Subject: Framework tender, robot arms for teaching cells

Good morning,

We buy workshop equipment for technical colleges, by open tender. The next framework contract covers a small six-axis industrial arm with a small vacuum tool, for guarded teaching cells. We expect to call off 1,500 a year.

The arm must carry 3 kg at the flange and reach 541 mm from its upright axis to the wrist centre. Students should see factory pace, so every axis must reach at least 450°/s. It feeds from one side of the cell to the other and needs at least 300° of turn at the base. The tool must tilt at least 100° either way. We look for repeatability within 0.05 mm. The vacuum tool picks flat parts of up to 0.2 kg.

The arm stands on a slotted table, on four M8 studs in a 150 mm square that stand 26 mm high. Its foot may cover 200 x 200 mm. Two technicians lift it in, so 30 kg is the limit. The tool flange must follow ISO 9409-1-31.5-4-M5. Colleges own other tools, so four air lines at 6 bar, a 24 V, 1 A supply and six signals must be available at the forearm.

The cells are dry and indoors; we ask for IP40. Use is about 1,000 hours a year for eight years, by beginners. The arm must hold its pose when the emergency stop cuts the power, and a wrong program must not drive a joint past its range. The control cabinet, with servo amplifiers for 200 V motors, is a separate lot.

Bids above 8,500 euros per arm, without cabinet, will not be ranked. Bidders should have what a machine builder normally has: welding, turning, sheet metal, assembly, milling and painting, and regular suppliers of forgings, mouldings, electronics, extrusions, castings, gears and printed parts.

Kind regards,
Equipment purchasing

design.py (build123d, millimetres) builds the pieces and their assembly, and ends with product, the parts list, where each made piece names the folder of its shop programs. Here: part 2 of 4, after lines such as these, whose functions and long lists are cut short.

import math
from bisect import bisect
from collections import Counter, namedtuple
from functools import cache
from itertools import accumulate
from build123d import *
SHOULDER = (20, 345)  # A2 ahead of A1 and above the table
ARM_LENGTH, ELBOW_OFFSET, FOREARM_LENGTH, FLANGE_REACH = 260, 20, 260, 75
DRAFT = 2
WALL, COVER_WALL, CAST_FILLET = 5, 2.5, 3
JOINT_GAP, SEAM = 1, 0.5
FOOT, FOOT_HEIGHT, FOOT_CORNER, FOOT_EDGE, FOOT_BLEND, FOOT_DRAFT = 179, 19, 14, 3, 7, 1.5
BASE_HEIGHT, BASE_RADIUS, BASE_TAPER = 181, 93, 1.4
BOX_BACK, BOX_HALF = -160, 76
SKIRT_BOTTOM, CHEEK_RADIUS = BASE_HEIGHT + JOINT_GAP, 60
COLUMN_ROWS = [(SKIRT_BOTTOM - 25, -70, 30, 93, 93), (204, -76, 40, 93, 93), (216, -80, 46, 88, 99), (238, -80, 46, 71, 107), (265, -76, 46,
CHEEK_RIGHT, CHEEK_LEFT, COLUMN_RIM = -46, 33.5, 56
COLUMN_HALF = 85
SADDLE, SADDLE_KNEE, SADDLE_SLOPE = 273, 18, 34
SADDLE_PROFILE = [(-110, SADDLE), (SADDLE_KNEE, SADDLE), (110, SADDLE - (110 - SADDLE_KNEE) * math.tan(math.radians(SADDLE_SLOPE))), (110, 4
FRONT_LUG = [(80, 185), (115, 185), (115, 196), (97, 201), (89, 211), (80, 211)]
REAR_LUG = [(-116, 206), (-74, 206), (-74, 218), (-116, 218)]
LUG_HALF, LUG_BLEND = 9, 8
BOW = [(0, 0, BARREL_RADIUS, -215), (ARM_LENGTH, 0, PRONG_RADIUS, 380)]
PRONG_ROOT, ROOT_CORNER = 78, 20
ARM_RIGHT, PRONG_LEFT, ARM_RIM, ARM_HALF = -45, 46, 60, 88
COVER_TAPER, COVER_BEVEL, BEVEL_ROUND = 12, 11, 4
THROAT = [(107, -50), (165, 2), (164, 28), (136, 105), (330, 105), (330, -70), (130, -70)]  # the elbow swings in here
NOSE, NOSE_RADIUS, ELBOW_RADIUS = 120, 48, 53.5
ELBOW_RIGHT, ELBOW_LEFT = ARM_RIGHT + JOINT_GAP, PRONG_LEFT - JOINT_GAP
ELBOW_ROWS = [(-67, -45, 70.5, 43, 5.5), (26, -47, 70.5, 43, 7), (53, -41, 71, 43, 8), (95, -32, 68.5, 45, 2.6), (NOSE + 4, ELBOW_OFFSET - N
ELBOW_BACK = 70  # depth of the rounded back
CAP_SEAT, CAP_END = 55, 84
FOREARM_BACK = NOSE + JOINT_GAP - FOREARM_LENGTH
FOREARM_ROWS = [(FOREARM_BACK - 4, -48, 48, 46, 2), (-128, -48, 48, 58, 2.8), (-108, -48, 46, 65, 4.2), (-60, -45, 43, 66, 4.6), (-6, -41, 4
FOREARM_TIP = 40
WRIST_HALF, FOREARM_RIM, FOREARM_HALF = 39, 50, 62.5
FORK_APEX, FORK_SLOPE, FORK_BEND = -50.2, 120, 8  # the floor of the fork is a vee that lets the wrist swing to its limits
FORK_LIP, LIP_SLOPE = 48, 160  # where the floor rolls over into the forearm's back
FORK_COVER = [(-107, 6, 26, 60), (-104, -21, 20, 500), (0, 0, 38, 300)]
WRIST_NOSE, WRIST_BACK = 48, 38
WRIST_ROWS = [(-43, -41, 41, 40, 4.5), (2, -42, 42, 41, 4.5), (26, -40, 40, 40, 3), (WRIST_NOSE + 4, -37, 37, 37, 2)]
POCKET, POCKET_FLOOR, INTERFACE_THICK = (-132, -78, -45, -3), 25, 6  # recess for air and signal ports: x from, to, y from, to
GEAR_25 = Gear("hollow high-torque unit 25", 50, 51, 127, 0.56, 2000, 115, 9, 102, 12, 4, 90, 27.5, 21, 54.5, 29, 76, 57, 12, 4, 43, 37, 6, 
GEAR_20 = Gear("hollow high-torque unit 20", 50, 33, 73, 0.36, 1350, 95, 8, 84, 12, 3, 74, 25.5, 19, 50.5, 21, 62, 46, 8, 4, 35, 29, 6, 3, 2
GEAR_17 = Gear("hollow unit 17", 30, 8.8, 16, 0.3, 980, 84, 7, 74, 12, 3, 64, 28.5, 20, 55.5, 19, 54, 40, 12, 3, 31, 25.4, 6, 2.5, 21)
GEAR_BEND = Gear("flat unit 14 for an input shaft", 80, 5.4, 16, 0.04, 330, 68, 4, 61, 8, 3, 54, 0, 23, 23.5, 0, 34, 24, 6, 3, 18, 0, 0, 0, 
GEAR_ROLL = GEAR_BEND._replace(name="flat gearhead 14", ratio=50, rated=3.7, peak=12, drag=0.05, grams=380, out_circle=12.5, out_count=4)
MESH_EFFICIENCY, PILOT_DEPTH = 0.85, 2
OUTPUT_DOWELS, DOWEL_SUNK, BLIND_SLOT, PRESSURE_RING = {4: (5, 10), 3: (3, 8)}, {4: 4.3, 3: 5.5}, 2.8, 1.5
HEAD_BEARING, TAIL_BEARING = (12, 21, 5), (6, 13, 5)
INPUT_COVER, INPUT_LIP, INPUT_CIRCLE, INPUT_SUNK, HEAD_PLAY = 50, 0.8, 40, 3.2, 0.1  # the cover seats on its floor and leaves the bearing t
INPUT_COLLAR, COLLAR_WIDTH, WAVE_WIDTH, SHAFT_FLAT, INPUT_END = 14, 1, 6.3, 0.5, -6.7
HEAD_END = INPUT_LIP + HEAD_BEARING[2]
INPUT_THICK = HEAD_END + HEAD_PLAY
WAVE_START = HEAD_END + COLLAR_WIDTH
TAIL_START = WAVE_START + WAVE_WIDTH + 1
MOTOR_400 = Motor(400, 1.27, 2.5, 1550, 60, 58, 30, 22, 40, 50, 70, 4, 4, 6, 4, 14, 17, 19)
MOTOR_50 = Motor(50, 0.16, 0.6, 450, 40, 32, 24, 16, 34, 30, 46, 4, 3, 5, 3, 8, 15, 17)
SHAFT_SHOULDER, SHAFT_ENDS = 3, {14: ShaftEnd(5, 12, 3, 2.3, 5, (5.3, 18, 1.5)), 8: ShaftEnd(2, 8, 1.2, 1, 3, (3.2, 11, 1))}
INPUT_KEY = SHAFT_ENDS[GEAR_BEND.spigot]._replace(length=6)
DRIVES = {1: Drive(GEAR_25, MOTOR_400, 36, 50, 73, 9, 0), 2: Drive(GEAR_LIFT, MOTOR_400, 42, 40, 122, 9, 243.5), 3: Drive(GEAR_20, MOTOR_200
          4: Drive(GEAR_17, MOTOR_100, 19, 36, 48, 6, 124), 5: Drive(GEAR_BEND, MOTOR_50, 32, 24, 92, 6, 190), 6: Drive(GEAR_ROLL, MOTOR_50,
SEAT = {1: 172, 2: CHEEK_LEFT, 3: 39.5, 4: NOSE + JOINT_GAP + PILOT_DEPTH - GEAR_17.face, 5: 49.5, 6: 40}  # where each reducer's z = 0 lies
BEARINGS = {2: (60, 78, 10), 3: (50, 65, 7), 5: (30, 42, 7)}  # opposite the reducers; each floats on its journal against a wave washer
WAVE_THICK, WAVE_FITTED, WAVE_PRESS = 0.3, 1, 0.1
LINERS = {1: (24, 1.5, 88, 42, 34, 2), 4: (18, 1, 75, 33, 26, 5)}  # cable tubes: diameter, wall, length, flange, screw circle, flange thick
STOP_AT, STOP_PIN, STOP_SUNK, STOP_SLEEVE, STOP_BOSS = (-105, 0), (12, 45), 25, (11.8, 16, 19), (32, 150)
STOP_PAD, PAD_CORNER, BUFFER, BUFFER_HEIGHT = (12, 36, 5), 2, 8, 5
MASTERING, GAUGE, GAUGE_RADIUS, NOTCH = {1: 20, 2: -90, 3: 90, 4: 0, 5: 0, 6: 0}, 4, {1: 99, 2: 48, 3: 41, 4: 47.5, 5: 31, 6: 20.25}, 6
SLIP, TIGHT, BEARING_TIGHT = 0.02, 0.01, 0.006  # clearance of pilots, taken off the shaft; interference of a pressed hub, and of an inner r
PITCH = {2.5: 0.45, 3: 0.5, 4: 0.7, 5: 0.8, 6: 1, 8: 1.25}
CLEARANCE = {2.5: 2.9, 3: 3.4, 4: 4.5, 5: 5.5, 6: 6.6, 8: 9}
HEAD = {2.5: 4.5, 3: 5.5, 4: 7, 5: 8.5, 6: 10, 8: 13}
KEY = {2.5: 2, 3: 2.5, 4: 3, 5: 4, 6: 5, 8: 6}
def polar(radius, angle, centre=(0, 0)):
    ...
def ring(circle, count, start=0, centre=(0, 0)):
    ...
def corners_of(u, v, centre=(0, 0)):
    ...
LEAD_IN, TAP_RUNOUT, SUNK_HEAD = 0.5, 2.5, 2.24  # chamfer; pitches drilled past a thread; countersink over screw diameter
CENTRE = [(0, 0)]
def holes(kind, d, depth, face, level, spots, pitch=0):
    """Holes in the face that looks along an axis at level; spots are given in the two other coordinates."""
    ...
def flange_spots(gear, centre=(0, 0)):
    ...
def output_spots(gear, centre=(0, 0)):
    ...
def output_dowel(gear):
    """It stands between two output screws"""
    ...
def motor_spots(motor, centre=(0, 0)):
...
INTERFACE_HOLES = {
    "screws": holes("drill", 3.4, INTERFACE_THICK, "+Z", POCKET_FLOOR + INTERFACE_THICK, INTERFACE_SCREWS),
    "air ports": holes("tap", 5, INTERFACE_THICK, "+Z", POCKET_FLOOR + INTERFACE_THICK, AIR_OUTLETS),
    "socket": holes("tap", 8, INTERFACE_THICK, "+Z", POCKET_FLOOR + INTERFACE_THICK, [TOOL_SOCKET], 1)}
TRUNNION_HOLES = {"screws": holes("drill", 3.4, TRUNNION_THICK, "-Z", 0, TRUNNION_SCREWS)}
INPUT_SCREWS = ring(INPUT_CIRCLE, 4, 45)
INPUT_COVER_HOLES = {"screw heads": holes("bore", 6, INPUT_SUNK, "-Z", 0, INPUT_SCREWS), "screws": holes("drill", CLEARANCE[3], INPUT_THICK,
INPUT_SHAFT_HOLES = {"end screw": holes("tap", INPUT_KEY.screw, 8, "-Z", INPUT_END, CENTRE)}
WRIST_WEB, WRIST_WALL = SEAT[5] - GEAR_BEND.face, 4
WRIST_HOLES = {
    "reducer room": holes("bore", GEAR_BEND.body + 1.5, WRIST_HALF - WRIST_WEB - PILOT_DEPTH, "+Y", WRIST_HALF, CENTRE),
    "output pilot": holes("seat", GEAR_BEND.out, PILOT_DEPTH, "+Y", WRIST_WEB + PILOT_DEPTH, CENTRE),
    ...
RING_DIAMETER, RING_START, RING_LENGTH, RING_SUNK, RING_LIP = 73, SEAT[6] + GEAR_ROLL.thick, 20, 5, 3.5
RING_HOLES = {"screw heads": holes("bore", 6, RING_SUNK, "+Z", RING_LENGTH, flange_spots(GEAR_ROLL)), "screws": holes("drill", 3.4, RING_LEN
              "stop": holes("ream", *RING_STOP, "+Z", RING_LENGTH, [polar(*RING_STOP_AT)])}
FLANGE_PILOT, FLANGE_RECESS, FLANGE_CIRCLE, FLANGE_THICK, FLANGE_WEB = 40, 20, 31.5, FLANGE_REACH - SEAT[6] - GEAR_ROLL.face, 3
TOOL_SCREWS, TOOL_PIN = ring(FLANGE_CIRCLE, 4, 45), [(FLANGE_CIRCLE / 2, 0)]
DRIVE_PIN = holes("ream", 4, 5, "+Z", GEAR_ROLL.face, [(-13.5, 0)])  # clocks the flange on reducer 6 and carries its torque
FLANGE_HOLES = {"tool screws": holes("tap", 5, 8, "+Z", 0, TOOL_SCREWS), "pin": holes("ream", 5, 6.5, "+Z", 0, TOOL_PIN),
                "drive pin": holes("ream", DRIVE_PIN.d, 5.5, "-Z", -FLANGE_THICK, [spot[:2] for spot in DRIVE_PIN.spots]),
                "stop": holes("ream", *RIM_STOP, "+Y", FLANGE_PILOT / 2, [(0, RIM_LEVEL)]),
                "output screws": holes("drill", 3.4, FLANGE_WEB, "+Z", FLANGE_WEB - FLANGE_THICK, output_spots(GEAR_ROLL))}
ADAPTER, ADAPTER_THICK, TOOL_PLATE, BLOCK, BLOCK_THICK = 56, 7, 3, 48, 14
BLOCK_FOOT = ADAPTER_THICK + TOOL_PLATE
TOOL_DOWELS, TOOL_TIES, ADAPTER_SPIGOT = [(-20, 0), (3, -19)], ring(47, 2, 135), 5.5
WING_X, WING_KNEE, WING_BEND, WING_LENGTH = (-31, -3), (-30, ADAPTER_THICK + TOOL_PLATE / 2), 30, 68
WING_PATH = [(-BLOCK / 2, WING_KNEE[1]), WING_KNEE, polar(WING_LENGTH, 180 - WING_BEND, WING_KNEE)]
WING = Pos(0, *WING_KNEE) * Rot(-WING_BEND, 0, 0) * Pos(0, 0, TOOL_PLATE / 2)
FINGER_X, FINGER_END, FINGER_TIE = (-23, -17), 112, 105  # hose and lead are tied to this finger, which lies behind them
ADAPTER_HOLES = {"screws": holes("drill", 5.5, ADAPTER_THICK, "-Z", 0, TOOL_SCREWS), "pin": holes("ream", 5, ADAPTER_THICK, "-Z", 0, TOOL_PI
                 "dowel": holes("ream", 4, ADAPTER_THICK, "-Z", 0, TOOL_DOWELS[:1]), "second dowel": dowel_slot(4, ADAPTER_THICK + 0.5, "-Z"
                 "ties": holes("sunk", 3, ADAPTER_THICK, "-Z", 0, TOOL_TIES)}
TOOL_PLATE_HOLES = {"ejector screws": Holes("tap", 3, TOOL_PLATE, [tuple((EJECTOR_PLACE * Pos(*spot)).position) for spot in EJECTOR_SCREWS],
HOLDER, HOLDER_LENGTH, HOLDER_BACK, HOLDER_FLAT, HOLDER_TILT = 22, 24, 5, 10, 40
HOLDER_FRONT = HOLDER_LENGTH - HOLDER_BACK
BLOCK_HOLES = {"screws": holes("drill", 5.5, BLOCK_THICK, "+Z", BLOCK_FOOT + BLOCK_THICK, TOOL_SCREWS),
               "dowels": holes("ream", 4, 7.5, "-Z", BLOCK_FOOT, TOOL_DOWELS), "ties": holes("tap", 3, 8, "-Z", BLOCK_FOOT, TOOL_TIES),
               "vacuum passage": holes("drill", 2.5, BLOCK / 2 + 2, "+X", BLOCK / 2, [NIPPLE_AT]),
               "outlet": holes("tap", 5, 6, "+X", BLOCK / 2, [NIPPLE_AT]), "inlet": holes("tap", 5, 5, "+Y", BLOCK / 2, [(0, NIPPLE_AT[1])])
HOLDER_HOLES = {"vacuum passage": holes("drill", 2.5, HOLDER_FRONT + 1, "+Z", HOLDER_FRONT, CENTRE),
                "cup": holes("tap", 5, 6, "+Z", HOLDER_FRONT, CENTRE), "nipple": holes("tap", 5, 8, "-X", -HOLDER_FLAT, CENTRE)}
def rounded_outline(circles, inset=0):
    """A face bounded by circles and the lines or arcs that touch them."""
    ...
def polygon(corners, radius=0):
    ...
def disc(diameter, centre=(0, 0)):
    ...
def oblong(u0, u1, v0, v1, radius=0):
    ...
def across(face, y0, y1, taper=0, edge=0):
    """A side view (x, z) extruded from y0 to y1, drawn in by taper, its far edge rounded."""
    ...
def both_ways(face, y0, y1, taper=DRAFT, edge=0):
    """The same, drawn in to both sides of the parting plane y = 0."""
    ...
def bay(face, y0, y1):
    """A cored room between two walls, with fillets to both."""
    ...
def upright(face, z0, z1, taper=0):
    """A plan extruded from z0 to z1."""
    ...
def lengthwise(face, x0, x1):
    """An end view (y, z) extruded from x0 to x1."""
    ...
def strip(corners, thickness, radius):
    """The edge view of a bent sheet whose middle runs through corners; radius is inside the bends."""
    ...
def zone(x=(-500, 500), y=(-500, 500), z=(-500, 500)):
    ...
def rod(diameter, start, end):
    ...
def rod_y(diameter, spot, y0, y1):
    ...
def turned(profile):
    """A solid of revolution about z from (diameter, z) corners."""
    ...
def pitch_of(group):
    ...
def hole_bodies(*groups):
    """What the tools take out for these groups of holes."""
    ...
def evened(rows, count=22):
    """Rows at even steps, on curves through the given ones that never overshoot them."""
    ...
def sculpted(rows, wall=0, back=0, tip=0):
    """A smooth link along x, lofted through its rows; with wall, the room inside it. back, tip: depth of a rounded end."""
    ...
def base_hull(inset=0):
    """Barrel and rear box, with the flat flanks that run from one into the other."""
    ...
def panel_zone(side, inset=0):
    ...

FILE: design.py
def base_foot():
    """The square foot, drawn in from the parting, with its rounded edge and the cove in which the barrel runs out."""
    half, lean = FOOT / 2, math.tan(math.radians(FOOT_DRAFT))
    barrel, level = BASE_RADIUS - (BASE_HEIGHT - BOLT_SEAT) * math.tan(math.radians(BASE_TAPER)), BOLT_SEAT + SEAM
    with BuildSketch() as plan:
        Trapezoid(FOOT + 2, half, 90 - FOOT_DRAFT, align=(Align.CENTER, Align.MIN))
        fillet(plan.vertices().group_by(Axis.Y)[-1], FOOT_CORNER)
    with BuildPart() as cove:
        with BuildSketch(Plane.XZ):
            Polygon((0, 5), (barrel + 4 * FOOT_BLEND, 5), (barrel + FOOT_BLEND, level), (barrel, level + FOOT_BLEND), (0, level + FOOT_BLEND), align=None)
            add(disc(2 * FOOT_BLEND, (barrel + FOOT_BLEND, level + FOOT_BLEND)), mode=Mode.SUBTRACT)
        revolve(axis=Axis.Z)
        extrude(plan.sketch, amount=BASE_HEIGHT, mode=Mode.INTERSECT)
    with BuildPart() as foot:
        extrude(plan.sketch, amount=FOOT_HEIGHT + 1)
        split(bisect_by=Plane((0, 0, FOOT_HEIGHT), z_dir=(0, lean, 1)), keep=Keep.BOTTOM)
        fillet(foot.faces().sort_by(Axis.Z)[-1].edges().sort_by(Axis.Y)[1:], FOOT_EDGE)
        add(cove.part)
        mirror(about=Plane.XZ)
    return foot.part


@cache
def base_skin():
    with BuildPart() as skin:
        add([base_foot(), base_hull()])
        for side in (1, -1):
            add(panel_zone(side) - base_hull(COVER_WALL + 0.1), mode=Mode.SUBTRACT)
    return skin.part


def blended(a, b, blend):
    """The larger of two sizes, eased over blend."""
    return max(a, b) + max(blend - abs(a - b), 0) ** 2 / (4 * blend)


def column_section(z, back, front, half, cone, left_reach, right_reach):
    """The column's plan at z: two flat cheeks that flow out of the round cone."""
    middle, long, edges = (back + front) / 2, (front - back) / 2, []
    reach = lambda radius, t: math.sqrt(max(radius ** 2 - (middle * math.sin(t)) ** 2, 0)) - middle * math.cos(t)
    for side, limit in ((1, left_reach), (-1, right_reach)):
        points = []
        for k in range(19):
            t = math.atan2(half * math.sin(k * math.pi / 18), long * math.cos(k * math.pi / 18))
            cheek = (abs(math.cos(t) / long) ** 5 + abs(math.sin(t) / half) ** 5) ** -0.2
            cheek -= drawn_in(cheek * math.sin(t)) * abs(math.cos(t))
            r = -blended(-cheek, -reach(limit, t), 8)
            r = min(blended(r, reach(cone, t), 14), reach(limit, t)) if cone > abs(middle) + 8 else r
            points.append(Vector(middle + r * math.cos(t), side * r * math.sin(t) if 0 < k < 18 else 0, z))
        edges.append(Edge.make_spline(points, parameters=list(range(19))))
    return Wire(edges)


@cache
def column_skin(wall=0):
    """Skirt, cone, cheeks and both covers as one body; with wall, the room inside."""
    x, z = SHOULDER
    radius, half = CHEEK_RADIUS - wall, COLUMN_HALF - wall
    rows = [(h - (wall if k == 0 else 0.4 * wall), back + wall, front - 1.1 * wall, half, cone - wall, left - wall, (left if left > 110 else BASE_RADIUS) - wall) for k, (h, back, front, cone, left) in enumerate(COLUMN_ROWS)]
    for angle in (0, 20, 35, 50, 62, 72, 80, 85):
        out, up = polar(1, angle)
        rows.append((z + radius * up, x - radius * out - 4 * (angle == 0), x + radius * out, half * (1 - up ** 5) ** 0.2, 0, 150, 150))
    return Solid.make_loft([column_section(*row) for row in evened(rows, 32)])


def prong_outline(inset=0):
    """The wide part of the link arm, seen from the side."""
    with BuildSketch() as face:
        add(rounded_outline(BOW, inset))
        add(oblong(-100, PRONG_ROOT - 2 + inset, -100, 100), mode=Mode.SUBTRACT)
        fillet(face.vertices().group_by(Axis.X)[0], ROOT_CORNER + 2 - inset)
    return face.sketch


def drawn_in(y):
    return abs(y) * math.tan(math.radians(DRAFT))


@cache
def arm_skin():
    with BuildPart() as skin:
        add(across(rounded_outline(BOW), 0, ARM_RIGHT, DRAFT, 5))
        add(across(rounded_outline(BOW), 0, ARM_RIM, DRAFT))
        with BuildSketch(mode=Mode.PRIVATE) as step:  # the left cheek stands in here
            add(polygon([(-100, -100), (PRONG_ROOT + 60, -100), (PRONG_ROOT + 40, -62), (PRONG_ROOT - 1, -21), (PRONG_ROOT - 1, 67), (PRONG_ROOT + 40, 108), (-100, 108)]))
            fillet(step.vertices().filter_by_position(Axis.X, 0, PRONG_ROOT), ROOT_CORNER)
        add(across(step.sketch, CHEEK_LEFT - JOINT_GAP, ARM_RIM + 5, -DRAFT), mode=Mode.SUBTRACT)
    return skin.part


def throat(stock=0):
    """The room that the elbow swings in, less the spigot that carries reducer 3."""
    return across(polygon(THROAT, 12), PRONG_LEFT, ARM_RIGHT - 20) - rod_y(GEAR_20.flange + 2 * stock, ELBOW_AXIS, PRONG_LEFT, SEAT[3] - stock)


def arm_cover_skin(side, inset=0):
    """A flat face in a bevelled rim."""
    with BuildPart() as skin:
        add(across(prong_outline(drawn_in(ARM_RIM) + inset), side * ARM_RIM, side * (ARM_HALF - inset), COVER_TAPER))
        chamfer(skin.faces().sort_by(Axis((0, 0, 0), (0, side, 0)))[-1].edges(), COVER_BEVEL - 0.45 * inset)
        levels = skin.edges().group_by(Axis((0, 0, 0), (0, side, 0)), tol_digits=2)
        fillet(levels[2] + levels[4], BEVEL_ROUND - inset)
    return skin.part


@cache
def elbow_loft(wall=0):
    return sculpted(ELBOW_ROWS, wall, back=ELBOW_BACK)


@cache
def elbow_skin():
    with BuildPart() as skin:
        add(elbow_loft())
        add(both_ways(disc(2 * ELBOW_RADIUS), ELBOW_RIGHT, ELBOW_LEFT))
        add(both_ways(oblong(93, 116, 60, 73, 2), -14, 14, edge=1))  # meets the stop pad in the throat
        add(across(oblong(*BRACKET_X, BRACKET_Z[0], SPACER_TOP, 2), 40, BRACKET_PAD, DRAFT))
        add(zone(x=(NOSE, 500)), mode=Mode.SUBTRACT)
    return skin.part


@cache
def forearm_skin():
    with BuildPart() as skin:
        add(sculpted(FOREARM_ROWS, tip=FOREARM_TIP))
        add(zone(x=(FOREARM_BACK, 500), y=(-FOREARM_RIM, FOREARM_RIM)), mode=Mode.INTERSECT)
    return skin.part


def fork_gap():
    half, (x, z) = WRIST_HALF + JOINT_GAP, polar(72, FORK_SLOPE, (FORK_APEX, 0))
    lip = polar(FORK_LIP, FORK_SLOPE, (FORK_APEX, 0))
    back = polar(18, LIP_SLOPE, lip)
    return across(polygon([(FORK_APEX, 0), (x, -z), (60, -z), (60, z + 2), (back[0], z + 2), back, lip], FORK_BEND), -half, half)


def fork_cover_skin(side, inset=0):
    return across(rounded_outline(FORK_COVER, inset), side * FOREARM_RIM, side * (FOREARM_HALF - inset), 6, 8 - inset)


@cache
def wrist_skin():
    return sculpted(WRIST_ROWS, back=WRIST_BACK) & zone(x=(-500, WRIST_NOSE), y=(-WRIST_HALF, WRIST_HALF))


# ================================================================ castings
def bottom_outline(inset=0):
    with BuildSketch() as face:
        Circle(BOTTOM_RADII[0] - inset)
        with Locations(BOTTOM_SCREWS):
            Circle(BOTTOM_RADII[1] - inset)
    return face.sketch


def motor_bosses(level):
    """Two posts that hang from the deck, each tied to the wall."""
    posts = [rod(22, (x, y, level), (x, y, DECK_UNDER + 1)) for x, y in PLATE_EARS[1]]
    return posts + [rod(20, (1.17 * x, 1.17 * y, level + 4), (1.17 * x, 1.17 * y, DECK_UNDER + 1)) for x, y in PLATE_EARS[1]]


@cache
def base_room():
    """Barrel and rear box inside, with the openings below, behind and at both sides"""
    with BuildPart() as room:
        add(upright(disc(BASE_MOUTH), -20, DECK_UNDER))
        fillet(room.faces().sort_by(Axis.Z)[-1].edges(), CAST_FILLET)
        add(motor_bosses(MOTOR_FACE[1] + MOTOR_400.plate), mode=Mode.SUBTRACT)
        box = across(polygon([(BOX_BACK + 9, 82), (-128, 58), (-20, 36), (-20, DECK_UNDER), (-84, DECK_UNDER), (-92, BASE_HEIGHT - 6), (BOX_BACK + 9, BASE_HEIGHT - 6)], 4), -90, 90)
        add(box & upright(polygon([(BOX_BACK, -66), (0, -80), (0, 80), (BOX_BACK, 66)]), 0, BASE_HEIGHT))
        add(across(oblong(-134, -62, 86, 156, 10), -110, 110))
        add(lengthwise(oblong(-52, 52, 96, 166, 8), BOX_BACK - 20, BOX_BACK + 12))
        for spot, diameter, level in ((BASE_CLIP, 16, BASE_CLIP_LEVEL), (STOP_AT, *STOP_BOSS), (BASE_HOLES["gauge"].spots[0][:2], 14, BASE_HEIGHT - 11)):
            add(upright(disc(diameter, spot), level, BASE_HEIGHT, -DRAFT), mode=Mode.SUBTRACT)
        lug = rounded_outline([(*FOOT_CLIP, CLIP_LUG / 2, 0), (FOOT_CLIP[0], BASE_RADIUS, CLIP_LUG / 2 + 2, 0)])
        add(upright(lug, FOOT_CLIP_LEVEL, FOOT_CLIP_LEVEL + CLIP_LUG), mode=Mode.SUBTRACT)
    return room.part


def make_base():
    with BuildPart() as base:
        add(base_skin())
        add(base_room(), mode=Mode.SUBTRACT)
        with BuildSketch():
            add(bottom_outline())
        extrude(amount=BOTTOM_RECESS, mode=Mode.SUBTRACT)
        with BuildSketch(Plane.XY.offset(BOLT_SEAT)):  # seats of the table bolts
            with Locations(corners_of(BOLT_FACING[1], BOLT_FACING[1])):
                Circle(BOLT_FACING[0] / 2)
        extrude(amount=6, mode=Mode.SUBTRACT)
        add(hole_bodies(*BASE_HOLES.values()), mode=Mode.SUBTRACT)
    return base.part


@cache
def column_body():
    with BuildPart() as body:
        add(column_skin() & zone(y=(CHEEK_RIGHT, COLUMN_RIM), z=(SKIRT_BOTTOM, 500)))
        add(both_ways(polygon(REAR_LUG, 2), -LUG_HALF, LUG_HALF, edge=1))
        root = LUG_HALF + LUG_BLEND  # the front lug's flanks flow into the skirt
        flanks = [upright(oblong(BASE_RADIUS - 3, 150, *sorted((side * LUG_HALF, side * 50)), LUG_BLEND), SKIRT_BOTTOM, SADDLE) for side in (1, -1)]
        add(both_ways(polygon(FRONT_LUG, 2), -root, root) - flanks)
    return body.part


def saddle_gap(stock=0):
    """The link arm swings in here; the seat of reducer 2 stands a little proud."""
    return across(polygon(SADDLE_PROFILE, SHEET_BEND), CHEEK_RIGHT - 20, CHEEK_LEFT + 1) - rod_y(GEAR_25.flange - 2, SHOULDER, CHEEK_LEFT - stock, CHEEK_LEFT + 2)


@cache
def column_room():
    """The bay of motor 2 with its windows, and the hollow under the skirt"""
    x, z = MOTOR_AT[2]
    with BuildPart() as room:
        add(bay(polygon(COLUMN_BAY, 8), CHEEK_RIGHT + 10, COLUMN_RIM - 10))
        add(across(oblong(-65, 22, COLUMN_FLOOR + 3, 261, 8), CHEEK_RIGHT - 20, 0))
        add(across(oblong(x - 32, x + 32, z - 32.5, z + 32.5, 7), 0, COLUMN_RIM + 20))
        add(upright(disc(*SADDLE_PORT), 240, SADDLE + 5))
        add(upright(disc(2 * (BASE_RADIUS - 6)), SKIRT_BOTTOM - 18, COLUMN_UNDER))
    return room.part


def make_column():
    cutter, reach = FLOOR_FACING
    with BuildPart() as column:
        add(column_body())
        add(saddle_gap(), mode=Mode.SUBTRACT)
        add(column_room(), mode=Mode.SUBTRACT)
        with BuildSketch(Plane.XZ.offset(-reach)):  # flat seat for the output screws
            with Locations((0, COLUMN_FLOOR + cutter / 2)):
                SlotCenterToCenter(2 * reach, cutter)
        extrude(amount=reach - CHEEK_RIGHT, mode=Mode.SUBTRACT)
        add(hole_bodies(*COLUMN_HOLES.values()), mode=Mode.SUBTRACT)
    return column.part


def journal(axis, centre, level):
    """The hollow stub on which a bearing's inner ring slides."""
    bore, end = BEARINGS[axis][0] - SLIP, WAVE_FITTED + BEARINGS[axis][2]
    stub = turned([(0, 0), (bore, 0), (bore, end - LEAD_IN), (bore - 2 * LEAD_IN, end), (0, end)])
    return Plane((centre[0], level, centre[1]), z_dir=(0, 1, 0)) * stub


def cheek_slab(stock=0):
    """It fills the mouth of the right column cover, up to a seam"""
    return column_skin(COVER_WALL + SEAM) & across(oblong(-CHEEK_HALF, CHEEK_HALF, CHEEK_FOOT - drawn_in(stock), 450), CHEEK_RIGHT + stock, CHEEK_RIGHT - CHEEK_THICK, DRAFT)


def prong_slab(stock=0):
    return across(prong_outline(drawn_in(ARM_RIGHT + stock)), ARM_RIGHT + stock, -ARM_RIM, DRAFT) - across(oblong(*PRONG_TROUGH, 7), ARM_RIGHT - TROUGH_FLOOR, -ARM_RIM - 2, -DRAFT)


SidePlate = namedtuple("SidePlate", "slab window axis centre level thickness")
CHEEK = SidePlate(cheek_slab, oblong(-60, 21, 208, 259, 8), 2, SHOULDER, CHEEK_RIGHT, CHEEK_THICK)
PRONG = SidePlate(prong_slab, polygon(PRONG_WINDOW, 7), 3, ELBOW_AXIS, ARM_RIGHT, PRONG_THICK)
MOUTH = 5  # radius of the edge that the harness lies over


def side_plate_openings(sizes):
    radius, depth = BEARINGS[sizes.axis][0] / 2 - 3.8, sizes.thickness + 14
    with BuildPart() as bore:
        with BuildSketch(Plane.XZ) as half:
            Polygon((0, -1), (radius + MOUTH + 1, -1), (radius + MOUTH + 1, 0), (radius, 0), (radius - drawn_in(depth), depth), (0, depth), align=None)
            fillet(half.vertices().sort_by_distance((radius, 0))[0], MOUTH)
        revolve(axis=Axis.Z)
    outside = sizes.level - sizes.thickness
    return [across(sizes.window, sizes.level + 2, outside - 2, -DRAFT), Plane((sizes.centre[0], outside, sizes.centre[1]), z_dir=(0, 1, 0)) * bore.part]


def bearing_plate(sizes, drilled):
    with BuildPart() as plate:
        add(sizes.slab())
        add(journal(sizes.axis, sizes.centre, sizes.level))
        add(side_plate_openings(sizes), mode=Mode.SUBTRACT)
        add(hole_bodies(*drilled.values()), mode=Mode.SUBTRACT)
    return plate.part


def make_cheek_plate():
    return bearing_plate(CHEEK, CHEEK_HOLES)


def make_prong_plate():
    return bearing_plate(PRONG, PRONG_HOLES)


def notch(start, end):
    """A mastering notch, between two distances below its axis"""
    with BuildSketch() as face:
        with Locations((0, -(start + end) / 2)):
            SlotCenterToCenter(end - start, GAUGE, 90)
    return face.sketch


@cache
def arm_room():
    """Inside of the barrel and the bay of motor 3, with their windows"""
    x, z = MOTOR_AT[3]
    with BuildSketch() as side:
        add(polygon(THROAT, 12))
        offset(amount=WALL)
    with BuildSketch() as inside:
        add(rounded_outline(BOW, WALL + 1.5))
        add(side.sketch, mode=Mode.SUBTRACT)
    plan = [(-70, ARM_RIGHT + 12), (190, ARM_RIGHT + 12), (190, ARM_RIM - 9), (94, ARM_RIM - 9), (90, ARM_LEFT - WALL), *ARM_CORING, (-70, ARM_BACK)]
    with BuildPart() as room:
        add(across(inside.sketch, -60, 60))
        add(upright(polygon(plan, 4), -100, 100), mode=Mode.INTERSECT)
        add(Plane((0, 0, 0), x_dir=(-1, 0, 0), z_dir=(0, 1, 0)) * turned(WELL_WALL), mode=Mode.SUBTRACT)
        add(rod_y(BLANK_BOSS[0], BLANKS[1][0], BLANK_BOSS[1], ARM_LEFT), mode=Mode.SUBTRACT)
        add(across(polygon(ARM_WINDOW, 7), ARM_RIGHT - 20, 0))
        add(across(oblong(x - 31.5, x + 33, z - 31.5, z + 31.5, 7), 0, ARM_RIM + 20))
        add(rod_y(68, (0, 0), ARM_RIGHT - 20, 0))
        add(rod_y(40, (0, 0), -1, ARM_LEFT + 20))
    return room.part


def make_link_arm():
    with BuildPart() as arm:
        add(arm_skin())
        add(throat(), mode=Mode.SUBTRACT)
        add(arm_room(), mode=Mode.SUBTRACT)
        add(hole_bodies(*ARM_HOLES.values()), mode=Mode.SUBTRACT)
    return arm.part


def cap_zone(gap=0):
    return zone(x=(-100, CAP_END - gap), y=(-60, 60), z=(CAP_SEAT, 100))


@cache
def elbow_room():
    """The bay of motor 4 and its belt, open to the top"""
    with BuildPart() as room:
        add(bay(polygon(ELBOW_BAY, 8), ELBOW_RIGHT + 6.5, ELBOW_WEB - WEB - 1))
        add(elbow_loft(3.5), mode=Mode.INTERSECT)
        split(bisect_by=Plane.XY.offset(CAP_SEAT - 1.3), keep=Keep.BOTTOM)
        extrude(room.faces().filter_by(Plane.XY).sort_by(Axis.Z)[-1], amount=12)  # the mouth has a square lip
        add(across(disc(BEARINGS[3][1] + 11), ELBOW_RIGHT + 4.5, ELBOW_RIGHT + BEARINGS[3][2] + 2.5, 45), mode=Mode.SUBTRACT)  # shoulder of the bearing
        add(zone((ELBOW_CLIP[0] - 8, ELBOW_CLIP[0] + 8), (-12, ELBOW_WEB), (-50, ELBOW_CLIP_LEVEL)), mode=Mode.SUBTRACT)  # seat of the clip
        add(across(polygon([(54, -2), (71, -2), (71, 88), (44.5, 88), (44.5, 29), (54, 16)], 3), 0, 27))
        add(rod_y(56, (0, 0), ELBOW_RIGHT - 20, 0))
        add(rod_y(30, (0, 0), -1, ELBOW_LEFT + 20))
        add(rod(GEAR_17.body - 4, (62, *ROLL_AXIS), (NOSE + 20, *ROLL_AXIS)))
        add(zone(*MOTOR_POST), mode=Mode.SUBTRACT)
    return room.part


def make_elbow_housing():
    with BuildPart() as elbow:
        add(elbow_skin())
        add(cap_zone() - zone(*MOTOR_POST), mode=Mode.SUBTRACT)
        add(elbow_room(), mode=Mode.SUBTRACT)
        (back, _), (_, left), (low, top) = MOTOR_POST
        with BuildSketch(Plane.XY.offset(low - TENSION)):  # room for the motor plate
            with Locations((back - POST_CUTTER / 2, (left + 1) / 2)):
                SlotCenterToCenter(left + 1, POST_CUTTER, 90)
        extrude(amount=top - low + TENSION, mode=Mode.SUBTRACT)
        add(lengthwise(notch(GAUGE_RADIUS[4] - ELBOW_OFFSET, NOSE_RADIUS + GAUGE - ELBOW_OFFSET), NOSE - NOTCH, NOSE), mode=Mode.SUBTRACT)
        add(hole_bodies(*ELBOW_HOLES.values()), mode=Mode.SUBTRACT)
    return elbow.part


@cache
def forearm_room():
    """The bay of motor 5 and of the air lines, with its windows"""
    x, z = MOTOR_AT[5]
    with BuildPart() as room:
        add(bay(polygon(FOREARM_BAY, 4), -36, MOTOR_FACE[5] - 7))
        add(upright(oblong(-150, POCKET[1] + 4, -60, POCKET[3] + 4, 4), POCKET_FLOOR - 5, 60), mode=Mode.SUBTRACT)
        add(upright(oblong(-120, -87.5, -41.5, -4.5, 4), 0, 60))
        add(across(oblong(-118, -74, -32, 14, 8), -FOREARM_RIM - 20, 0))
        add(across(oblong(x - 22, x + 21.5, z - 21.5, z + 21.5, 6), 0, FOREARM_RIM + 20))
        add(rod(44, (FOREARM_WEB + 2, 0, 0), (-40, 0, 0)))
    return room.part


def make_forearm():
    with BuildPart() as forearm:
        add(forearm_skin())
        add(fork_gap(), mode=Mode.SUBTRACT)
        add(forearm_room(), mode=Mode.SUBTRACT)
        add(upright(oblong(*POCKET, 7), POCKET_FLOOR, 60), mode=Mode.SUBTRACT)
        add(across(oblong(*BELT_POCKET, 6), MOTOR_FACE[5], FOREARM_RIM + 1), mode=Mode.SUBTRACT)
        add(lengthwise(notch(GAUGE_RADIUS[4], NOSE_RADIUS + GAUGE), FOREARM_BACK, FOREARM_BACK + NOTCH), mode=Mode.SUBTRACT)
        add(hole_bodies(*FOREARM_HOLES.values()), mode=Mode.SUBTRACT)
    return forearm.part


@cache
def wrist_room():
    """The room of motor 6"""
    with BuildPart() as room:
        add(sculpted(WRIST_ROWS, 4, back=WRIST_BACK))
        add(zone(x=(-100, 24), y=(9 - WRIST_HALF, WRIST_WEB - WRIST_WALL - 1)), mode=Mode.INTERSECT)
        add(rod(55, (-12, 0, 0), (WRIST_NOSE + 20, 0, 0)) & zone(y=(-100, WRIST_WEB - WRIST_WALL - 1)))
        add(rod_y(34, (0, 0), -WRIST_HALF - 20, 0))
    return room.part


def make_wrist_housing():
    with BuildPart() as wrist:
        add(wrist_skin())
        add(wrist_room(), mode=Mode.SUBTRACT)
        add(hole_bodies(*WRIST_HOLES.values()), mode=Mode.SUBTRACT)
    return wrist.part


# ================================================================ moulded covers
# outer and room are the two sides of the wall; screws sit in wells on the far side of a floor that bears on the casting
Cover = namedtuple("Cover", "outer room screws")
BOSS_WALL, WELL_DRAFT = 1.7, 1.5


def flared(screws, diameter, start):
    body = turned([(0, start), (diameter, start), (diameter + 2 * (50 - start) * math.tan(math.radians(WELL_DRAFT)), 50), (0, 50)])
    return [Plane(spot, z_dir=screws.out) * body for spot in screws.spots]


def cover_wells(cover):
    screws = cover.screws
    return flared(screws, HEAD[screws.d] + 1, COVER_WALL) + [rod(CLEARANCE[screws.d], spot, Vector(spot) + Vector(screws.out) * (COVER_WALL + 1)) for spot in screws.spots]


def cover_room(cover):
    return cover.room - flared(cover.screws, HEAD[cover.screws.d] + 1 + 2 * BOSS_WALL, 0)


def moulded(cover):
    with BuildPart() as shell:
        add(cover.outer)
        add(cover_room(cover), mode=Mode.SUBTRACT)
        add(cover_wells(cover), mode=Mode.SUBTRACT)
    return shell.part


def column_cover(side):
    rim, screws = (COLUMN_RIM, COLUMN_HOLES) if side > 0 else (CHEEK_RIGHT, CHEEK_HOLES)
    return Cover(column_skin() & zone(y=(rim, side * 200), z=(SKIRT_BOTTOM, 500)), column_skin(COVER_WALL) & zone(y=(rim - side, side * 200)), screws["cover screws"])


def arm_cover(side):
    return Cover(arm_cover_skin(side), arm_cover_skin(side, COVER_WALL), (ARM_HOLES if side > 0 else PRONG_HOLES)["cover screws"])


def fork_cover(side):
    return Cover(fork_cover_skin(side), fork_cover_skin(side, COVER_WALL), FOREARM_HOLES["left cover screws" if side > 0 else "right cover screws"])


def elbow_cap():
    return Cover(elbow_loft() & cap_zone(SEAM), elbow_loft(COVER_WALL) & zone(x=(-100, CAP_END + 4), z=(CAP_SEAT - 1, 100)), ELBOW_HOLES["cap screws"])


def make_column_cover_left():
    return moulded(column_cover(1))


def make_column_cover_right():
    return moulded(column_cover(-1))


def make_arm_cover_left():
    return moulded(arm_cover(1))


def make_arm_cover_right():
    return moulded(arm_cover(-1))


def make_fork_cover_left():
    return moulded(fork_cover(1))


def make_fork_cover_right():
    return moulded(fork_cover(-1))


def make_elbow_cap():
    return moulded(elbow_cap())


def base_cover(side):
    with BuildPart() as panel:
        add(base_hull() & panel_zone(side, SEAM))
        add(base_hull(COVER_WALL), mode=Mode.SUBTRACT)
        add(hole_bodies(*panel_holes("sunk", 4, side, 0.1)), mode=Mode.SUBTRACT)
    return panel.part

def make_base_cover_left():
    return base_cover(1)


def make_base_cover_right():
    return base_cover(-1)


# ================================================================ plates and brackets
def motor_waist(motor):
    """Across the cut corners of the body, which leave room for the screw heads."""
    return motor.circle - HEAD[motor.screw] - 1.4


def motor_face(motor, centre=(0, 0)):
    with BuildSketch() as face:
        with Locations(centre):
            Rectangle(motor.frame, motor.frame)
        chamfer(face.vertices(), motor.screw)
        if motor.ears == 2:
            with Locations(centre):
                Rectangle(2 * motor.frame, motor_waist(motor), 45, mode=Mode.INTERSECT)
    return face.sketch


def motor_plate_outline(axis):
    """The motor's square, with slotted ears that let the belt be tightened"""
    drive, centre, screw = DRIVES[axis], MOTOR_AT[axis], PLATE_SCREW[axis]
    half = drive.motor.frame / 2 - HEAD[screw]
    with BuildSketch() as face:
        add(motor_face(drive.motor, centre))
        for ear in PLATE_EARS[axis]:
            root = [min(max(e, c - half), c + half) for e, c in zip(ear, centre)]
            add(rounded_outline([(*root, HEAD[screw] + 0.5, 0), (*ear, HEAD[screw] + 0.5, 0)]) - oblong(*(c + s * drive.motor.frame / 2 for c in centre for s in (-0.8, 0.8))))
        with Locations(centre):
            Circle(drive.motor.pilot / 2 + 0.15, mode=Mode.SUBTRACT)
        with Locations(PLATE_EARS[axis]):
            SlotCenterToCenter(TENSION, CLEARANCE[screw], drive.heading, mode=Mode.SUBTRACT)
    return face.sketch


def motor_plate_holes(axis):
    motor = DRIVES[axis].motor
    return {"motor screws": holes("tap", motor.screw, motor.plate, {1: "-Z", 4: "-X"}.get(axis, "-Y"), MOTOR_FACE[axis], motor_spots(motor, MOTOR_AT[axis]))}


def motor_plate(axis):
    with BuildPart() as plate:
        add((upright if axis == 1 else across)(motor_plate_outline(axis), MOTOR_FACE[axis], MOTOR_FACE[axis] + DRIVES[axis].motor.plate))
        add(hole_bodies(*motor_plate_holes(axis).values()), mode=Mode.SUBTRACT)
    return plate.part


def make_motor_plate_a1():
    return motor_plate(1)


def make_motor_plate_a2():
    return motor_plate(2)


def make_motor_plate_a3():
    return motor_plate(3)


def make_motor_plate_a5():
    return motor_plate(5)


def make_motor_plate_a4():
    """It lies flat on the elbow's post, which sets it square and takes the motor's heat"""
    drive, (y, z), (_, (_, left), (low, _)) = DRIVES[4], MOTOR_AT[4], MOTOR_POST
    with BuildPart() as plate:
        with BuildSketch(Plane.YZ.offset(MOTOR_FACE[4])):
            add(motor_face(drive.motor, (y, z)))
            add(oblong(y, left + 1, low, z + drive.motor.frame / 2, 3))
            add([disc(drive.motor.pilot + 0.3, (y, z)), disc(LINERS[4][0] + TENSION, ROLL_AXIS)], mode=Mode.SUBTRACT)
            with Locations(PLATE_EARS[4]):
                SlotCenterToCenter(TENSION, CLEARANCE[PLATE_SCREW[4]] + 0.2, drive.heading, mode=Mode.SUBTRACT)
        extrude(amount=drive.motor.plate)
        add(hole_bodies(*motor_plate_holes(4).values()), mode=Mode.SUBTRACT)
    return plate.part


def pressure_ring(gear):
    """It spreads the pull of the output screws over the casting, and shuts the dowel in"""
    with BuildPart() as spreader:
        with BuildSketch():
            Circle(gear.out_circle / 2 + gear.out_screw)
            Circle(gear.out_circle / 2 - gear.out_screw, mode=Mode.SUBTRACT)
            with Locations(output_spots(gear)):
                Circle(CLEARANCE[gear.out_screw] / 2, mode=Mode.SUBTRACT)
        extrude(amount=PRESSURE_RING)
    return spreader.part


def make_pressure_ring_25():
    return pressure_ring(GEAR_25)


def make_pressure_ring_20():
    return pressure_ring(GEAR_20)


def make_pressure_ring_17():
    return pressure_ring(GEAR_17)


def make_bottom_plate():
    with BuildPart() as plate:
        with BuildSketch(Plane.XY.offset(BOTTOM_RECESS - BOTTOM_THICK)):
            add(bottom_outline(SEAM))
            with Locations(BOTTOM_SCREWS + [(BOARD_AT[0] + x, BOARD_AT[1] + y) for x, y in BOARD_SCREWS]):
                Circle(CLEARANCE[3] / 2, mode=Mode.SUBTRACT)
        extrude(amount=BOTTOM_THICK)
    return plate.part


def connector_plate_outline():
    with BuildSketch() as face:
        add(oblong(*PORT_PLATE, 6))
        with Locations(POWER_PORT):
            RectangleRounded(*POWER_CUTOUT, 3, mode=Mode.SUBTRACT)
    return face.sketch


def make_connector_plate():
    with BuildPart() as plate:
        add(lengthwise(connector_plate_outline(), BOX_BACK - PORT_THICK, BOX_BACK))
        add(hole_bodies(*PORT_HOLES.values()), mode=Mode.SUBTRACT)
    return plate.part


def make_stop_pad():
    with BuildPart() as pad:
        with BuildSketch():
            RectangleRounded(*STOP_PAD[:2], PAD_CORNER)
        extrude(amount=STOP_PAD[2])
    return pad.part


def make_harness_bracket():
    mouth, half = LINERS[4][0] + 1, LINERS[4][3] / 2 + 1.5
    with BuildPart() as bracket:
        with BuildSketch(Plane.YZ.offset(TIE_FOOT)):
            add(oblong(-4.5, TIE_SIDE - 1.5 * TIE_THICK, -half, half, 2))
            with Locations((-mouth / 2, 0)):
                SlotCenterToCenter(mouth, mouth, mode=Mode.SUBTRACT)
            with Locations(liner_spots(4)):
                Circle(CLEARANCE[3] / 2, mode=Mode.SUBTRACT)
        extrude(amount=TIE_THICK)
        add(upright(strip(TIE_PATH, TIE_THICK, TIE_THICK), *TIE_Z))
    return bracket.part


def make_hose_tab():
    length, width, thick = TAB_SIZE
    with BuildPart() as tab:
        with BuildSketch():
            add(oblong(-width / 2 - 1, length, -width / 2, width / 2, 1.5))
            Circle(CLEARANCE[3] / 2, mode=Mode.SUBTRACT)
            with Locations((TAB_TIE, width / 2), (TAB_TIE, -width / 2)):  # a waist keeps the tie on
                Rectangle(4, 2, mode=Mode.SUBTRACT)
        extrude(amount=thick)
    return tab.part


LID_KNEE = (SADDLE_KNEE + SHEET / 2 * math.tan(math.radians(SADDLE_SLOPE / 2)), SADDLE + SHEET / 2)
LID_PATH, LID_Y = [(-49, LID_KNEE[1]), LID_KNEE, polar(26, -SADDLE_SLOPE, LID_KNEE)], (-41, 33)
SHIELD_APEX = (FORK_APEX + SHEET / 2 / math.sin(math.radians(FORK_SLOPE)), 0)
SHIELD_PATH = [polar(SHIELD_LEG, FORK_SLOPE, SHIELD_APEX), SHIELD_APEX, polar(SHIELD_LEG, -FORK_SLOPE, SHIELD_APEX)]


def make_saddle_lid():
    with BuildPart() as lid:
        add(across(strip(LID_PATH, SHEET, SHEET_BEND), *LID_Y))
        with Locations(COLUMN_HOLES["lid screws"].spots):
            Hole(CLEARANCE[3] / 2)
    return lid.part


def make_fork_shield():
    with BuildPart() as shield:
        add(across(strip(SHIELD_PATH, SHEET, FORK_BEND), -SHIELD_HALF, SHIELD_HALF))
        add(hole_bodies(*fork_holes("drill", CLEARANCE[4], SHEET, SHEET)), mode=Mode.SUBTRACT)
    return shield.part


def make_probe_bracket():
    with BuildPart() as bracket:
        add(across(oblong(*BRACKET_X, *BRACKET_Z, 2), BRACKET_FACE, BRACKET_FACE + BRACKET_THICK))
        add(hole_bodies(*BRACKET_HOLES.values()), mode=Mode.SUBTRACT)
    return bracket.part


def make_probe_spacer():
    with BuildPart() as spacer:
        add(across(oblong(*BRACKET_X, BRACKET_Z[0], SPACER_TOP), BRACKET_PAD, BRACKET_FACE))
        add(hole_bodies(*SPACER_HOLES.values()), mode=Mode.SUBTRACT)
    return spacer.part


def make_tool_plate():
    with BuildPart() as plate:
        with BuildSketch(Plane.XY.offset(ADAPTER_THICK)):
            RectangleRounded(BLOCK, BLOCK, 2)
            Polygon((WING_X[0], -BLOCK / 2), (WING_X[1], -BLOCK / 2), (-BLOCK / 2, -BLOCK / 4), align=None)
            for spots, diameter in ((TOOL_SCREWS, CLEARANCE[5]), (TOOL_TIES, CLEARANCE[3]), (TOOL_DOWELS, 4.3)):
                with Locations(spots):
                    Circle(diameter / 2, mode=Mode.SUBTRACT)
        extrude(amount=TOOL_PLATE)
        add(lengthwise(strip(WING_PATH, TOOL_PLATE, TOOL_PLATE), *WING_X))
        with BuildSketch(Plane(WING)):
            add(oblong(*FINGER_X, -FINGER_END, 5 - WING_LENGTH, 2))
        extrude(amount=-TOOL_PLATE)
        add(hole_bodies(*TOOL_PLATE_HOLES.values()), mode=Mode.SUBTRACT)
    return plate.part


def interface_outline():
    x0, x1, y0, y1 = POCKET
    return oblong(x0 + SEAM, x1 - SEAM, y0 + SEAM, y1 - SEAM, 7)


def make_interface_plate():
    with BuildPart() as plate:
        add(upright(interface_outline(), POCKET_FLOOR, POCKET_FLOOR + INTERFACE_THICK))
        add(hole_bodies(*INTERFACE_HOLES.values()), mode=Mode.SUBTRACT)
    return plate.part


def make_tool_block():
    with BuildPart() as block:
        with BuildSketch(Plane.XY.offset(BLOCK_FOOT)):
            RectangleRounded(BLOCK, BLOCK, 2)
        extrude(amount=BLOCK_THICK)
        add(hole_bodies(*BLOCK_HOLES.values()), mode=Mode.SUBTRACT)
    return block.part


def make_signal_board():
    with BuildPart() as board:
        with BuildSketch():
            Rectangle(*BOARD_SIZE)
            with Locations(BOARD_SCREWS):
                Circle(1.6, mode=Mode.SUBTRACT)
        extrude(amount=BOARD_THICK)
    return board.part


# ================================================================ turned pieces; profiles are (diameter, z), outside and inside, both upward
def stepped(*steps, inside=False, edge=LEAD_IN):
    """A profile of (diameter, from, to) steps, chamfered at both ends."""
    corners = [(d, z) for d, *levels in steps for z in levels]
    (d0, z0), (d1, z1), lead = corners[0], corners[-1], 2 * edge * (1 if inside else -1)
    return [(d0 + lead, z0), (d0, z0 + edge), *corners[1:-1], (d1, z1 - edge), (d1 + lead, z1)]


def lathed(outside, inside, drilled):
    with BuildPart() as piece:
        with BuildSketch(Plane.XZ):
            Polygon(*[(d / 2, z) for d, z in outside + (inside or [(0, outside[0][1]), (0, outside[-1][1])])[::-1]], align=None)
        revolve(axis=Axis.Z)
        add(hole_bodies(*drilled.values()), mode=Mode.SUBTRACT)
    return piece.part


TRUNNION_SHOULDER = FOREARM_RIM - WRIST_HALF - WAVE_FITTED
TRUNNION_LENGTH = TRUNNION_SHOULDER + WAVE_FITTED + BEARINGS[5][2]
TRUNNION = (stepped((TRUNNION_FLANGE, 0, TRUNNION_THICK), (TRUNNION_SPIGOT - SLIP, TRUNNION_THICK, TRUNNION_SHOULDER), (BEARINGS[5][0] - SLIP, TRUNNION_SHOULDER, TRUNNION_LENGTH)),
            [(TRUNNION_BORE + 2 * TRUNNION_FLARE, 0), (TRUNNION_BORE, TRUNNION_FLARE), *stepped((TRUNNION_BORE, 0, TRUNNION_LENGTH), inside=True, edge=1.5)[2:]])
RING_SPIGOT = WRIST_NOSE + 0.2 - RING_START
NOSE_RING = (stepped((GEAR_ROLL.flange - 3 * SLIP, 0, RING_SPIGOT), (RING_DIAMETER, RING_SPIGOT, RING_LENGTH), edge=0.8),
             stepped((GEAR_ROLL.body + 0.4, 0, RING_LENGTH - RING_LIP), (FLANGE_PILOT + 1, RING_LENGTH - RING_LIP, RING_LENGTH), inside=True))
TOOL_FLANGE = (stepped((FLANGE_PILOT - SLIP, -FLANGE_THICK - PILOT_DEPTH, 0)),
               stepped((GEAR_ROLL.out, -FLANGE_THICK - PILOT_DEPTH, -FLANGE_THICK), (6, -FLANGE_THICK, FLANGE_WEB - FLANGE_THICK), (FLANGE_RECESS, FLANGE_WEB - FLANGE_THICK, 0), inside=True))
TOOL_ADAPTER = (stepped((FLANGE_RECESS - SLIP, -ADAPTER_SPIGOT, 0), (ADAPTER, 0, ADAPTER_THICK)), [])
CUP_HOLDER = ([(HOLDER - 5, -HOLDER_BACK), (HOLDER, 2.5 - HOLDER_BACK), (HOLDER, HOLDER_FRONT - 0.8), (HOLDER - 1.6, HOLDER_FRONT)], [])
# The gauge lies half in the flange's rim and half in the ring's lip: from and to below the axis, depth
RING_NOTCH, FLANGE_NOTCH = (18, GAUGE_RADIUS[6], RING_LIP + 0.5), (GAUGE_RADIUS[6], 23, FLANGE_THICK + PILOT_DEPTH + 0.5)
INPUT_STEPS = stepped((GEAR_BEND.spigot - TIGHT, INPUT_END, INPUT_LIP + 0.3), (HEAD_BEARING[0] + BEARING_TIGHT, INPUT_LIP + 0.3, HEAD_END),
                      (GEAR_BEND.spigot + TIGHT, WAVE_START, TAIL_START), (TAIL_BEARING[0] + BEARING_TIGHT, TAIL_START, TAIL_START + TAIL_BEARING[2] + LEAD_IN))
INPUT_SHAFT = (INPUT_STEPS[:5] + stepped((INPUT_COLLAR, HEAD_END, WAVE_START), edge=0.2) + INPUT_STEPS[5:], [])
INPUT_KEYWAY = Plane((GEAR_BEND.spigot / 2 - INPUT_KEY.in_shaft, 0, INPUT_END + 1 + INPUT_KEY.length / 2), x_dir=(0, 0, 1), z_dir=(1, 0, 0)).location
BEARING_COVER = (stepped((INPUT_COVER - SLIP, 0, INPUT_THICK)), stepped((HEAD_BEARING[1] - 2, 0, INPUT_LIP), (HEAD_BEARING[1], INPUT_LIP, INPUT_THICK), inside=True, edge=0.3))


def make_trunnion():
    return lathed(*TRUNNION, TRUNNION_HOLES)


def make_input_shaft():
    """Keyed seat of the pulley, head journal, collar, flatted seat of the wave generator and tail journal"""
    with BuildPart() as shaft:
        add(lathed(*INPUT_SHAFT, INPUT_SHAFT_HOLES))
        add(INPUT_KEYWAY * make_key(INPUT_KEY), mode=Mode.SUBTRACT)
        add(zone(x=(GEAR_BEND.spigot / 2 - SHAFT_FLAT, INPUT_COLLAR), z=(WAVE_START, TAIL_START)), mode=Mode.SUBTRACT)
    return shaft.part


def make_input_cover():
    """It shuts reducer 5 and holds the bearing beside the pulley"""
    return lathed(*BEARING_COVER, INPUT_COVER_HOLES)


def make_nose_ring():
    with BuildPart() as nose:
        add(lathed(*NOSE_RING, RING_HOLES))
        add(upright(notch(*RING_NOTCH[:2]), RING_LENGTH, RING_LENGTH - RING_NOTCH[2]), mode=Mode.SUBTRACT)
    return nose.part


def make_tool_flange():
    with BuildPart() as flange:
        add(lathed(*TOOL_FLANGE, FLANGE_HOLES))
        add(upright(notch(*FLANGE_NOTCH[:2]), 0, -FLANGE_NOTCH[2]), mode=Mode.SUBTRACT)
    return flange.part


def make_tool_adapter():
    return lathed(*TOOL_ADAPTER, ADAPTER_HOLES)


def make_cup_holder():
    with BuildPart() as holder:
        add(lathed(*CUP_HOLDER, HOLDER_HOLES))
        add(zone(x=(-HOLDER, -HOLDER_FLAT)), mode=Mode.SUBTRACT)
    return holder.part


def make_probe():
    with BuildPart() as probe:
        add(lathed(PROBE_PROFILE[1:-1], [], PROBE_HOLES))
        add(zone(x=(PROBE_FLAT[0], 20), z=(-1, PROBE_FLAT[1])), mode=Mode.SUBTRACT)
    return probe.part


def liner(axis):
    """A flanged tube that keeps the harness off the reducer's fast hollow shaft"""
    diameter, wall, length, flange, _, thick = LINERS[axis]
    return (stepped((diameter - 0.1, -length, 0), (flange, 0, thick), edge=0.2), stepped((diameter - 2 * wall, -length, thick), inside=True, edge=wall / 2),
            {"screws": holes("drill", CLEARANCE[3], thick, "+Z", thick, liner_spots(axis))})


def make_liner_a1():
    return lathed(*liner(1))


def make_liner_a4():
    return lathed(*liner(4))


# ================================================================ bought pieces
def thread_list(*groups):
    return [{"male": False, "d": g.d, "pitch": pitch_of(g), "from": list(s), "to": list(Vector(s) - Vector(g.out) * g.depth)} for g in groups if g.kind == "tap" for s in g.spots]


def stud(d, start, end, pitch=0):
    return [{"male": True, "d": d, "pitch": pitch or PITCH[d], "from": [0, 0, start], "to": [0, 0, end]}]


def hexagon(flats, z0, z1):
    return upright(polygon(ring(flats / math.cos(math.pi / 6), 6)), z0, z1)


def make_screw(standard, d, length):
    head = {"ISO4762": [(d, 0), (HEAD[d], 0), (HEAD[d], 0.9 * d), (0.9 * HEAD[d], d)], "ISO7380": [(d, 0), (1.9 * d, 0), (1.9 * d, 0.08 * d), (1.73 * d, 0.22 * d), (0.85 * d, 0.55 * d)],
            "ISO10642": [(d, -0.62 * d), (SUNK_HEAD * d, 0)]}[standard]
    top, key = head[-1][1], KEY[d] if standard == "ISO4762" else min(KEY[d] - 0.5, 3)
    with BuildPart() as screw:
        add(turned([(0, -length), (0.77 * d, -length), (d, 0.12 * d - length), *head, (0, top)]))
        add(hexagon(key, top, top - (0.55 if standard == "ISO4762" else 0.36) * d), mode=Mode.SUBTRACT)
    return screw.part


def make_nut(d, flats, height):
    return hexagon(flats, 0, height) & lathed(stepped((1.17 * flats, 0, height), edge=d / 8), [(d, 0), (d, height)], {})


def make_dowel(d, length):
    return lathed(stepped((d, 0, length), edge=0.4), [], {})


def make_sleeve(bore, outside, length):
    return turned([(bore, 0), (outside, 0), (outside, length), (bore, length)])


def make_bearing_ring(size, outer):
    bore, outside, width = size
    split = bore + (outside - bore) / 3
    with BuildPart() as race:
        add(lathed(stepped((outside if outer else split, 0, width), edge=0.3), stepped((split + 0.1 if outer else bore, 0, width), inside=True, edge=0.3), {}))
        with Locations((0, 0, width / 2)):  # the row of balls
            Torus((bore + outside) / 4, width / 4 + 0.03 * outer, mode=Mode.SUBTRACT if outer else Mode.ADD)
    return race.part


def make_wave_washer(size):
    """As fitted; it bears on the inner ring only."""
    bore, outside, _ = size
    waves, swing = bore // 10, (WAVE_FITTED - WAVE_THICK) / 2
    heights = [swing + (swing + WAVE_PRESS) * math.cos(math.pi * k / 4) for k in range(8 * waves)]
    rims = [Edge.make_spline([Vector(*spot, z) for spot, z in zip(ring(d, len(heights)), heights)], periodic=True, parameters=list(range(len(heights) + 1))) for d in (bore + 0.3, bore + (outside - bore) / 3 - 0.2)]
    return Solid.extrude(Face.make_surface_from_curves(*rims), (0, 0, WAVE_THICK))


def gear_holes(gear):
    """The tapped holes of a reducer's housing, output and input."""
    return ({GEAR_ROLL: [holes("tap", 3, 6, "-Z", 0, motor_spots(MOTOR_50))], GEAR_BEND: [holes("tap", 3, 7, "-Z", HEAD_END, INPUT_SCREWS)]}.get(gear, []),
            [holes("tap", gear.out_screw, 2 * gear.out_screw, "+Z", gear.face, output_spots(gear))],
            [holes("tap", gear.hub_screw, 5, "-Z", gear.face - gear.length, ring(gear.hub_circle, gear.hub_count))] if gear.hub_count else [])


def make_reducer_housing(gear):
    """Circular spline, outer ring of the crossed roller bearing and input cover with its seal."""
    top, low = gear.face - PILOT_DEPTH - 1, -gear.depth
    below = [(gear.body - 1.6, low), (gear.body - SLIP, low + 0.8), (gear.body - SLIP, 0)] if low else []
    with BuildPart() as case:
        add(turned([(gear.hub + 0.1, low), *below, (gear.flange - SLIP, 0), (gear.flange - SLIP, gear.thick), (gear.body - SLIP, gear.thick), (gear.body - SLIP, top - 0.8), (gear.body - 1.6, top),
                    (gear.out + 0.06, top), (gear.out + 0.06, gear.face - 12.05), (gear.hub + 0.1, gear.face - 12.05)]))
        add(hole_bodies(holes("drill", CLEARANCE[gear.screw], gear.thick, "+Z", gear.thick, flange_spots(gear)), *gear_holes(gear)[0]), mode=Mode.SUBTRACT)
        if gear is GEAR_ROLL:  # seat of the motor
            add(upright(disc(MOTOR_50.pilot + 2 * SLIP), 0, 2.7), mode=Mode.SUBTRACT)
        if gear is GEAR_BEND:  # seat of the input cover
            add(upright(disc(INPUT_COVER), 0, HEAD_END), mode=Mode.SUBTRACT)
    return case.part


def make_reducer_output(gear):
    """Flexspline and inner ring of the crossed roller bearing."""
    low = gear.face - 12
    inside = [(gear.bore + 5.1, low), (gear.bore + 5.1, gear.face)] if gear.bore else []
    if gear is GEAR_BEND:
        inside = stepped((gear.hub + 0.1, low, TAIL_START - 0.5), (TAIL_BEARING[1], TAIL_START - 0.5, gear.face), inside=True)
    dowel = DRIVE_PIN if gear is GEAR_ROLL else output_dowel(gear)
    return lathed(stepped((gear.out - SLIP, low, gear.face)), inside, {"screws": gear_holes(gear)[1][0], "dowel": dowel})


def flatted_shaft(motor, start, end):
    return rod(motor.shaft, (0, 0, start), (0, 0, end)) - zone(x=(motor.shaft / 2 - SHAFT_FLAT, 20), z=(3, 100))


def make_reducer_input(gear):
    """Wave generator on its shaft; that of a flat unit has a bore with a flat."""
    low, top = gear.face - gear.length, gear.face - 12.1
    with BuildPart() as shaft:
        if not gear.depth:
            start, end = (3.2, top) if gear is GEAR_ROLL else (WAVE_START, WAVE_START + WAVE_WIDTH)
            add(upright(disc(gear.hub), start, end))
            add([flatted_shaft(MOTOR_50, 0, 20), *hole_bodies(holes("lead", gear.spigot, LEAD_IN, "-Z", start, CENTRE))], mode=Mode.SUBTRACT)
        else:
            through = [(gear.bore + 5, top), (gear.bore + 5, gear.face - 0.5), (gear.bore, gear.face - 0.5)] if gear.bore else [(0, top)]
            add(turned([(gear.bore, low - 2), (gear.spigot - SLIP, low - 2), (gear.spigot - SLIP, low), (gear.hub, low), (gear.hub, top), *through]))
            add(hole_bodies(*gear_holes(gear)[2]), mode=Mode.SUBTRACT)
    return shaft.part


def motor_section(motor):
    with BuildSketch() as face:
        Rectangle(motor.frame, motor.frame)
        chamfer(face.vertices(), motor.frame - motor_waist(motor) / math.sqrt(2))
    return face.sketch


def make_motor_stator(motor):
    """Flange, wound stator and both bearings; the face is z = 0 and the shaft points up."""
    drum, shaft = 0.5 * motor.frame + 0.8, motor.shaft + 0.06
    with BuildPart() as case:
        add(upright(motor_face(motor), 0, -motor.flange))
        add(upright(motor_section(motor), -motor.flange, -motor.stator))
        add(turned([(0, 0), (motor.pilot, 0), (motor.pilot, 2), (motor.pilot - 1, 2.5), (0, 2.5)]))
        add(turned([(0, 3), (shaft + SHAFT_SHOULDER, 3), (shaft + SHAFT_SHOULDER, -8), (drum, -8), (drum, 5 - motor.stator), (shaft, 5 - motor.stator), (shaft, -motor.stator), (0, -motor.stator)]), mode=Mode.SUBTRACT)
        add(hole_bodies(holes("drill", CLEARANCE[motor.screw], motor.flange, "+Z", 0, motor_spots(motor))), mode=Mode.SUBTRACT)
    return case.part


def key_place(motor):
    """The floor of the shaft's keyway."""
    end = SHAFT_ENDS[motor.shaft]
    return Plane((motor.shaft / 2 - end.in_shaft, 0, motor.nose - 1.4 - end.length / 2), x_dir=(0, 0, 1), z_dir=(1, 0, 0)).location


def shaft_thread(motor):
    screw = SHAFT_ENDS[motor.shaft].screw
    return holes("tap", screw, screw + 5, "+Z", motor.nose - 0.2, CENTRE)


def make_key(end):
    with BuildPart() as key:
        with BuildSketch():
            SlotOverall(end.length, end.key)
        extrude(amount=end.key)
    return key.part


def make_motor_rotor(motor, keyed):
    back = -motor.stator - motor.brake - 7
    with BuildPart() as rotor:
        add(rod(0.5 * motor.frame, (0, 0, 5.05 - motor.stator), (0, 0, -8.05)))
        add(rod(motor.shaft + SHAFT_SHOULDER, (0, 0, -9), (0, 0, motor.plate + 0.5 if keyed else 2.5)))
        if keyed:
            add(rod(motor.shaft, (0, 0, back), shaft_thread(motor).spots[0]))
            add([key_place(motor) * make_key(SHAFT_ENDS[motor.shaft]), *hole_bodies(shaft_thread(motor))], mode=Mode.SUBTRACT)
        else:
            add(flatted_shaft(motor, back, 10.5))
    return rotor.part


def make_motor_brake(motor):
    with BuildPart() as brake:
        add(upright(motor_section(motor), -motor.stator, -motor.stator - motor.brake))
        chamfer(brake.faces().sort_by(Axis.Z)[0].edges(), 3)
        Hole(motor.shaft / 2 + 0.1, 200)
    return brake.part


def make_motor_encoder(motor):
    top = -motor.stator - motor.brake
    return turned([(0, top - motor.encoder), (motor.cap - 6, top - motor.encoder), (motor.cap, top - motor.encoder + 3), (motor.cap, top), (motor.shaft + 1, top), (motor.shaft + 1, top - 8), (0, top - 8)])


SOCKET_BLOCK, POWER_PINS, ENCODER_PINS = (22, 9, 6.5), -5, 5.5  # the motor's two keyed sockets
LEAD_DUCT, LEAD_COLLAR, LEAD_BUNDLE = (24, 9, 1.5), (8, 3), 4.4  # motor 6 has flying leads, moulded into a collar that points along A5
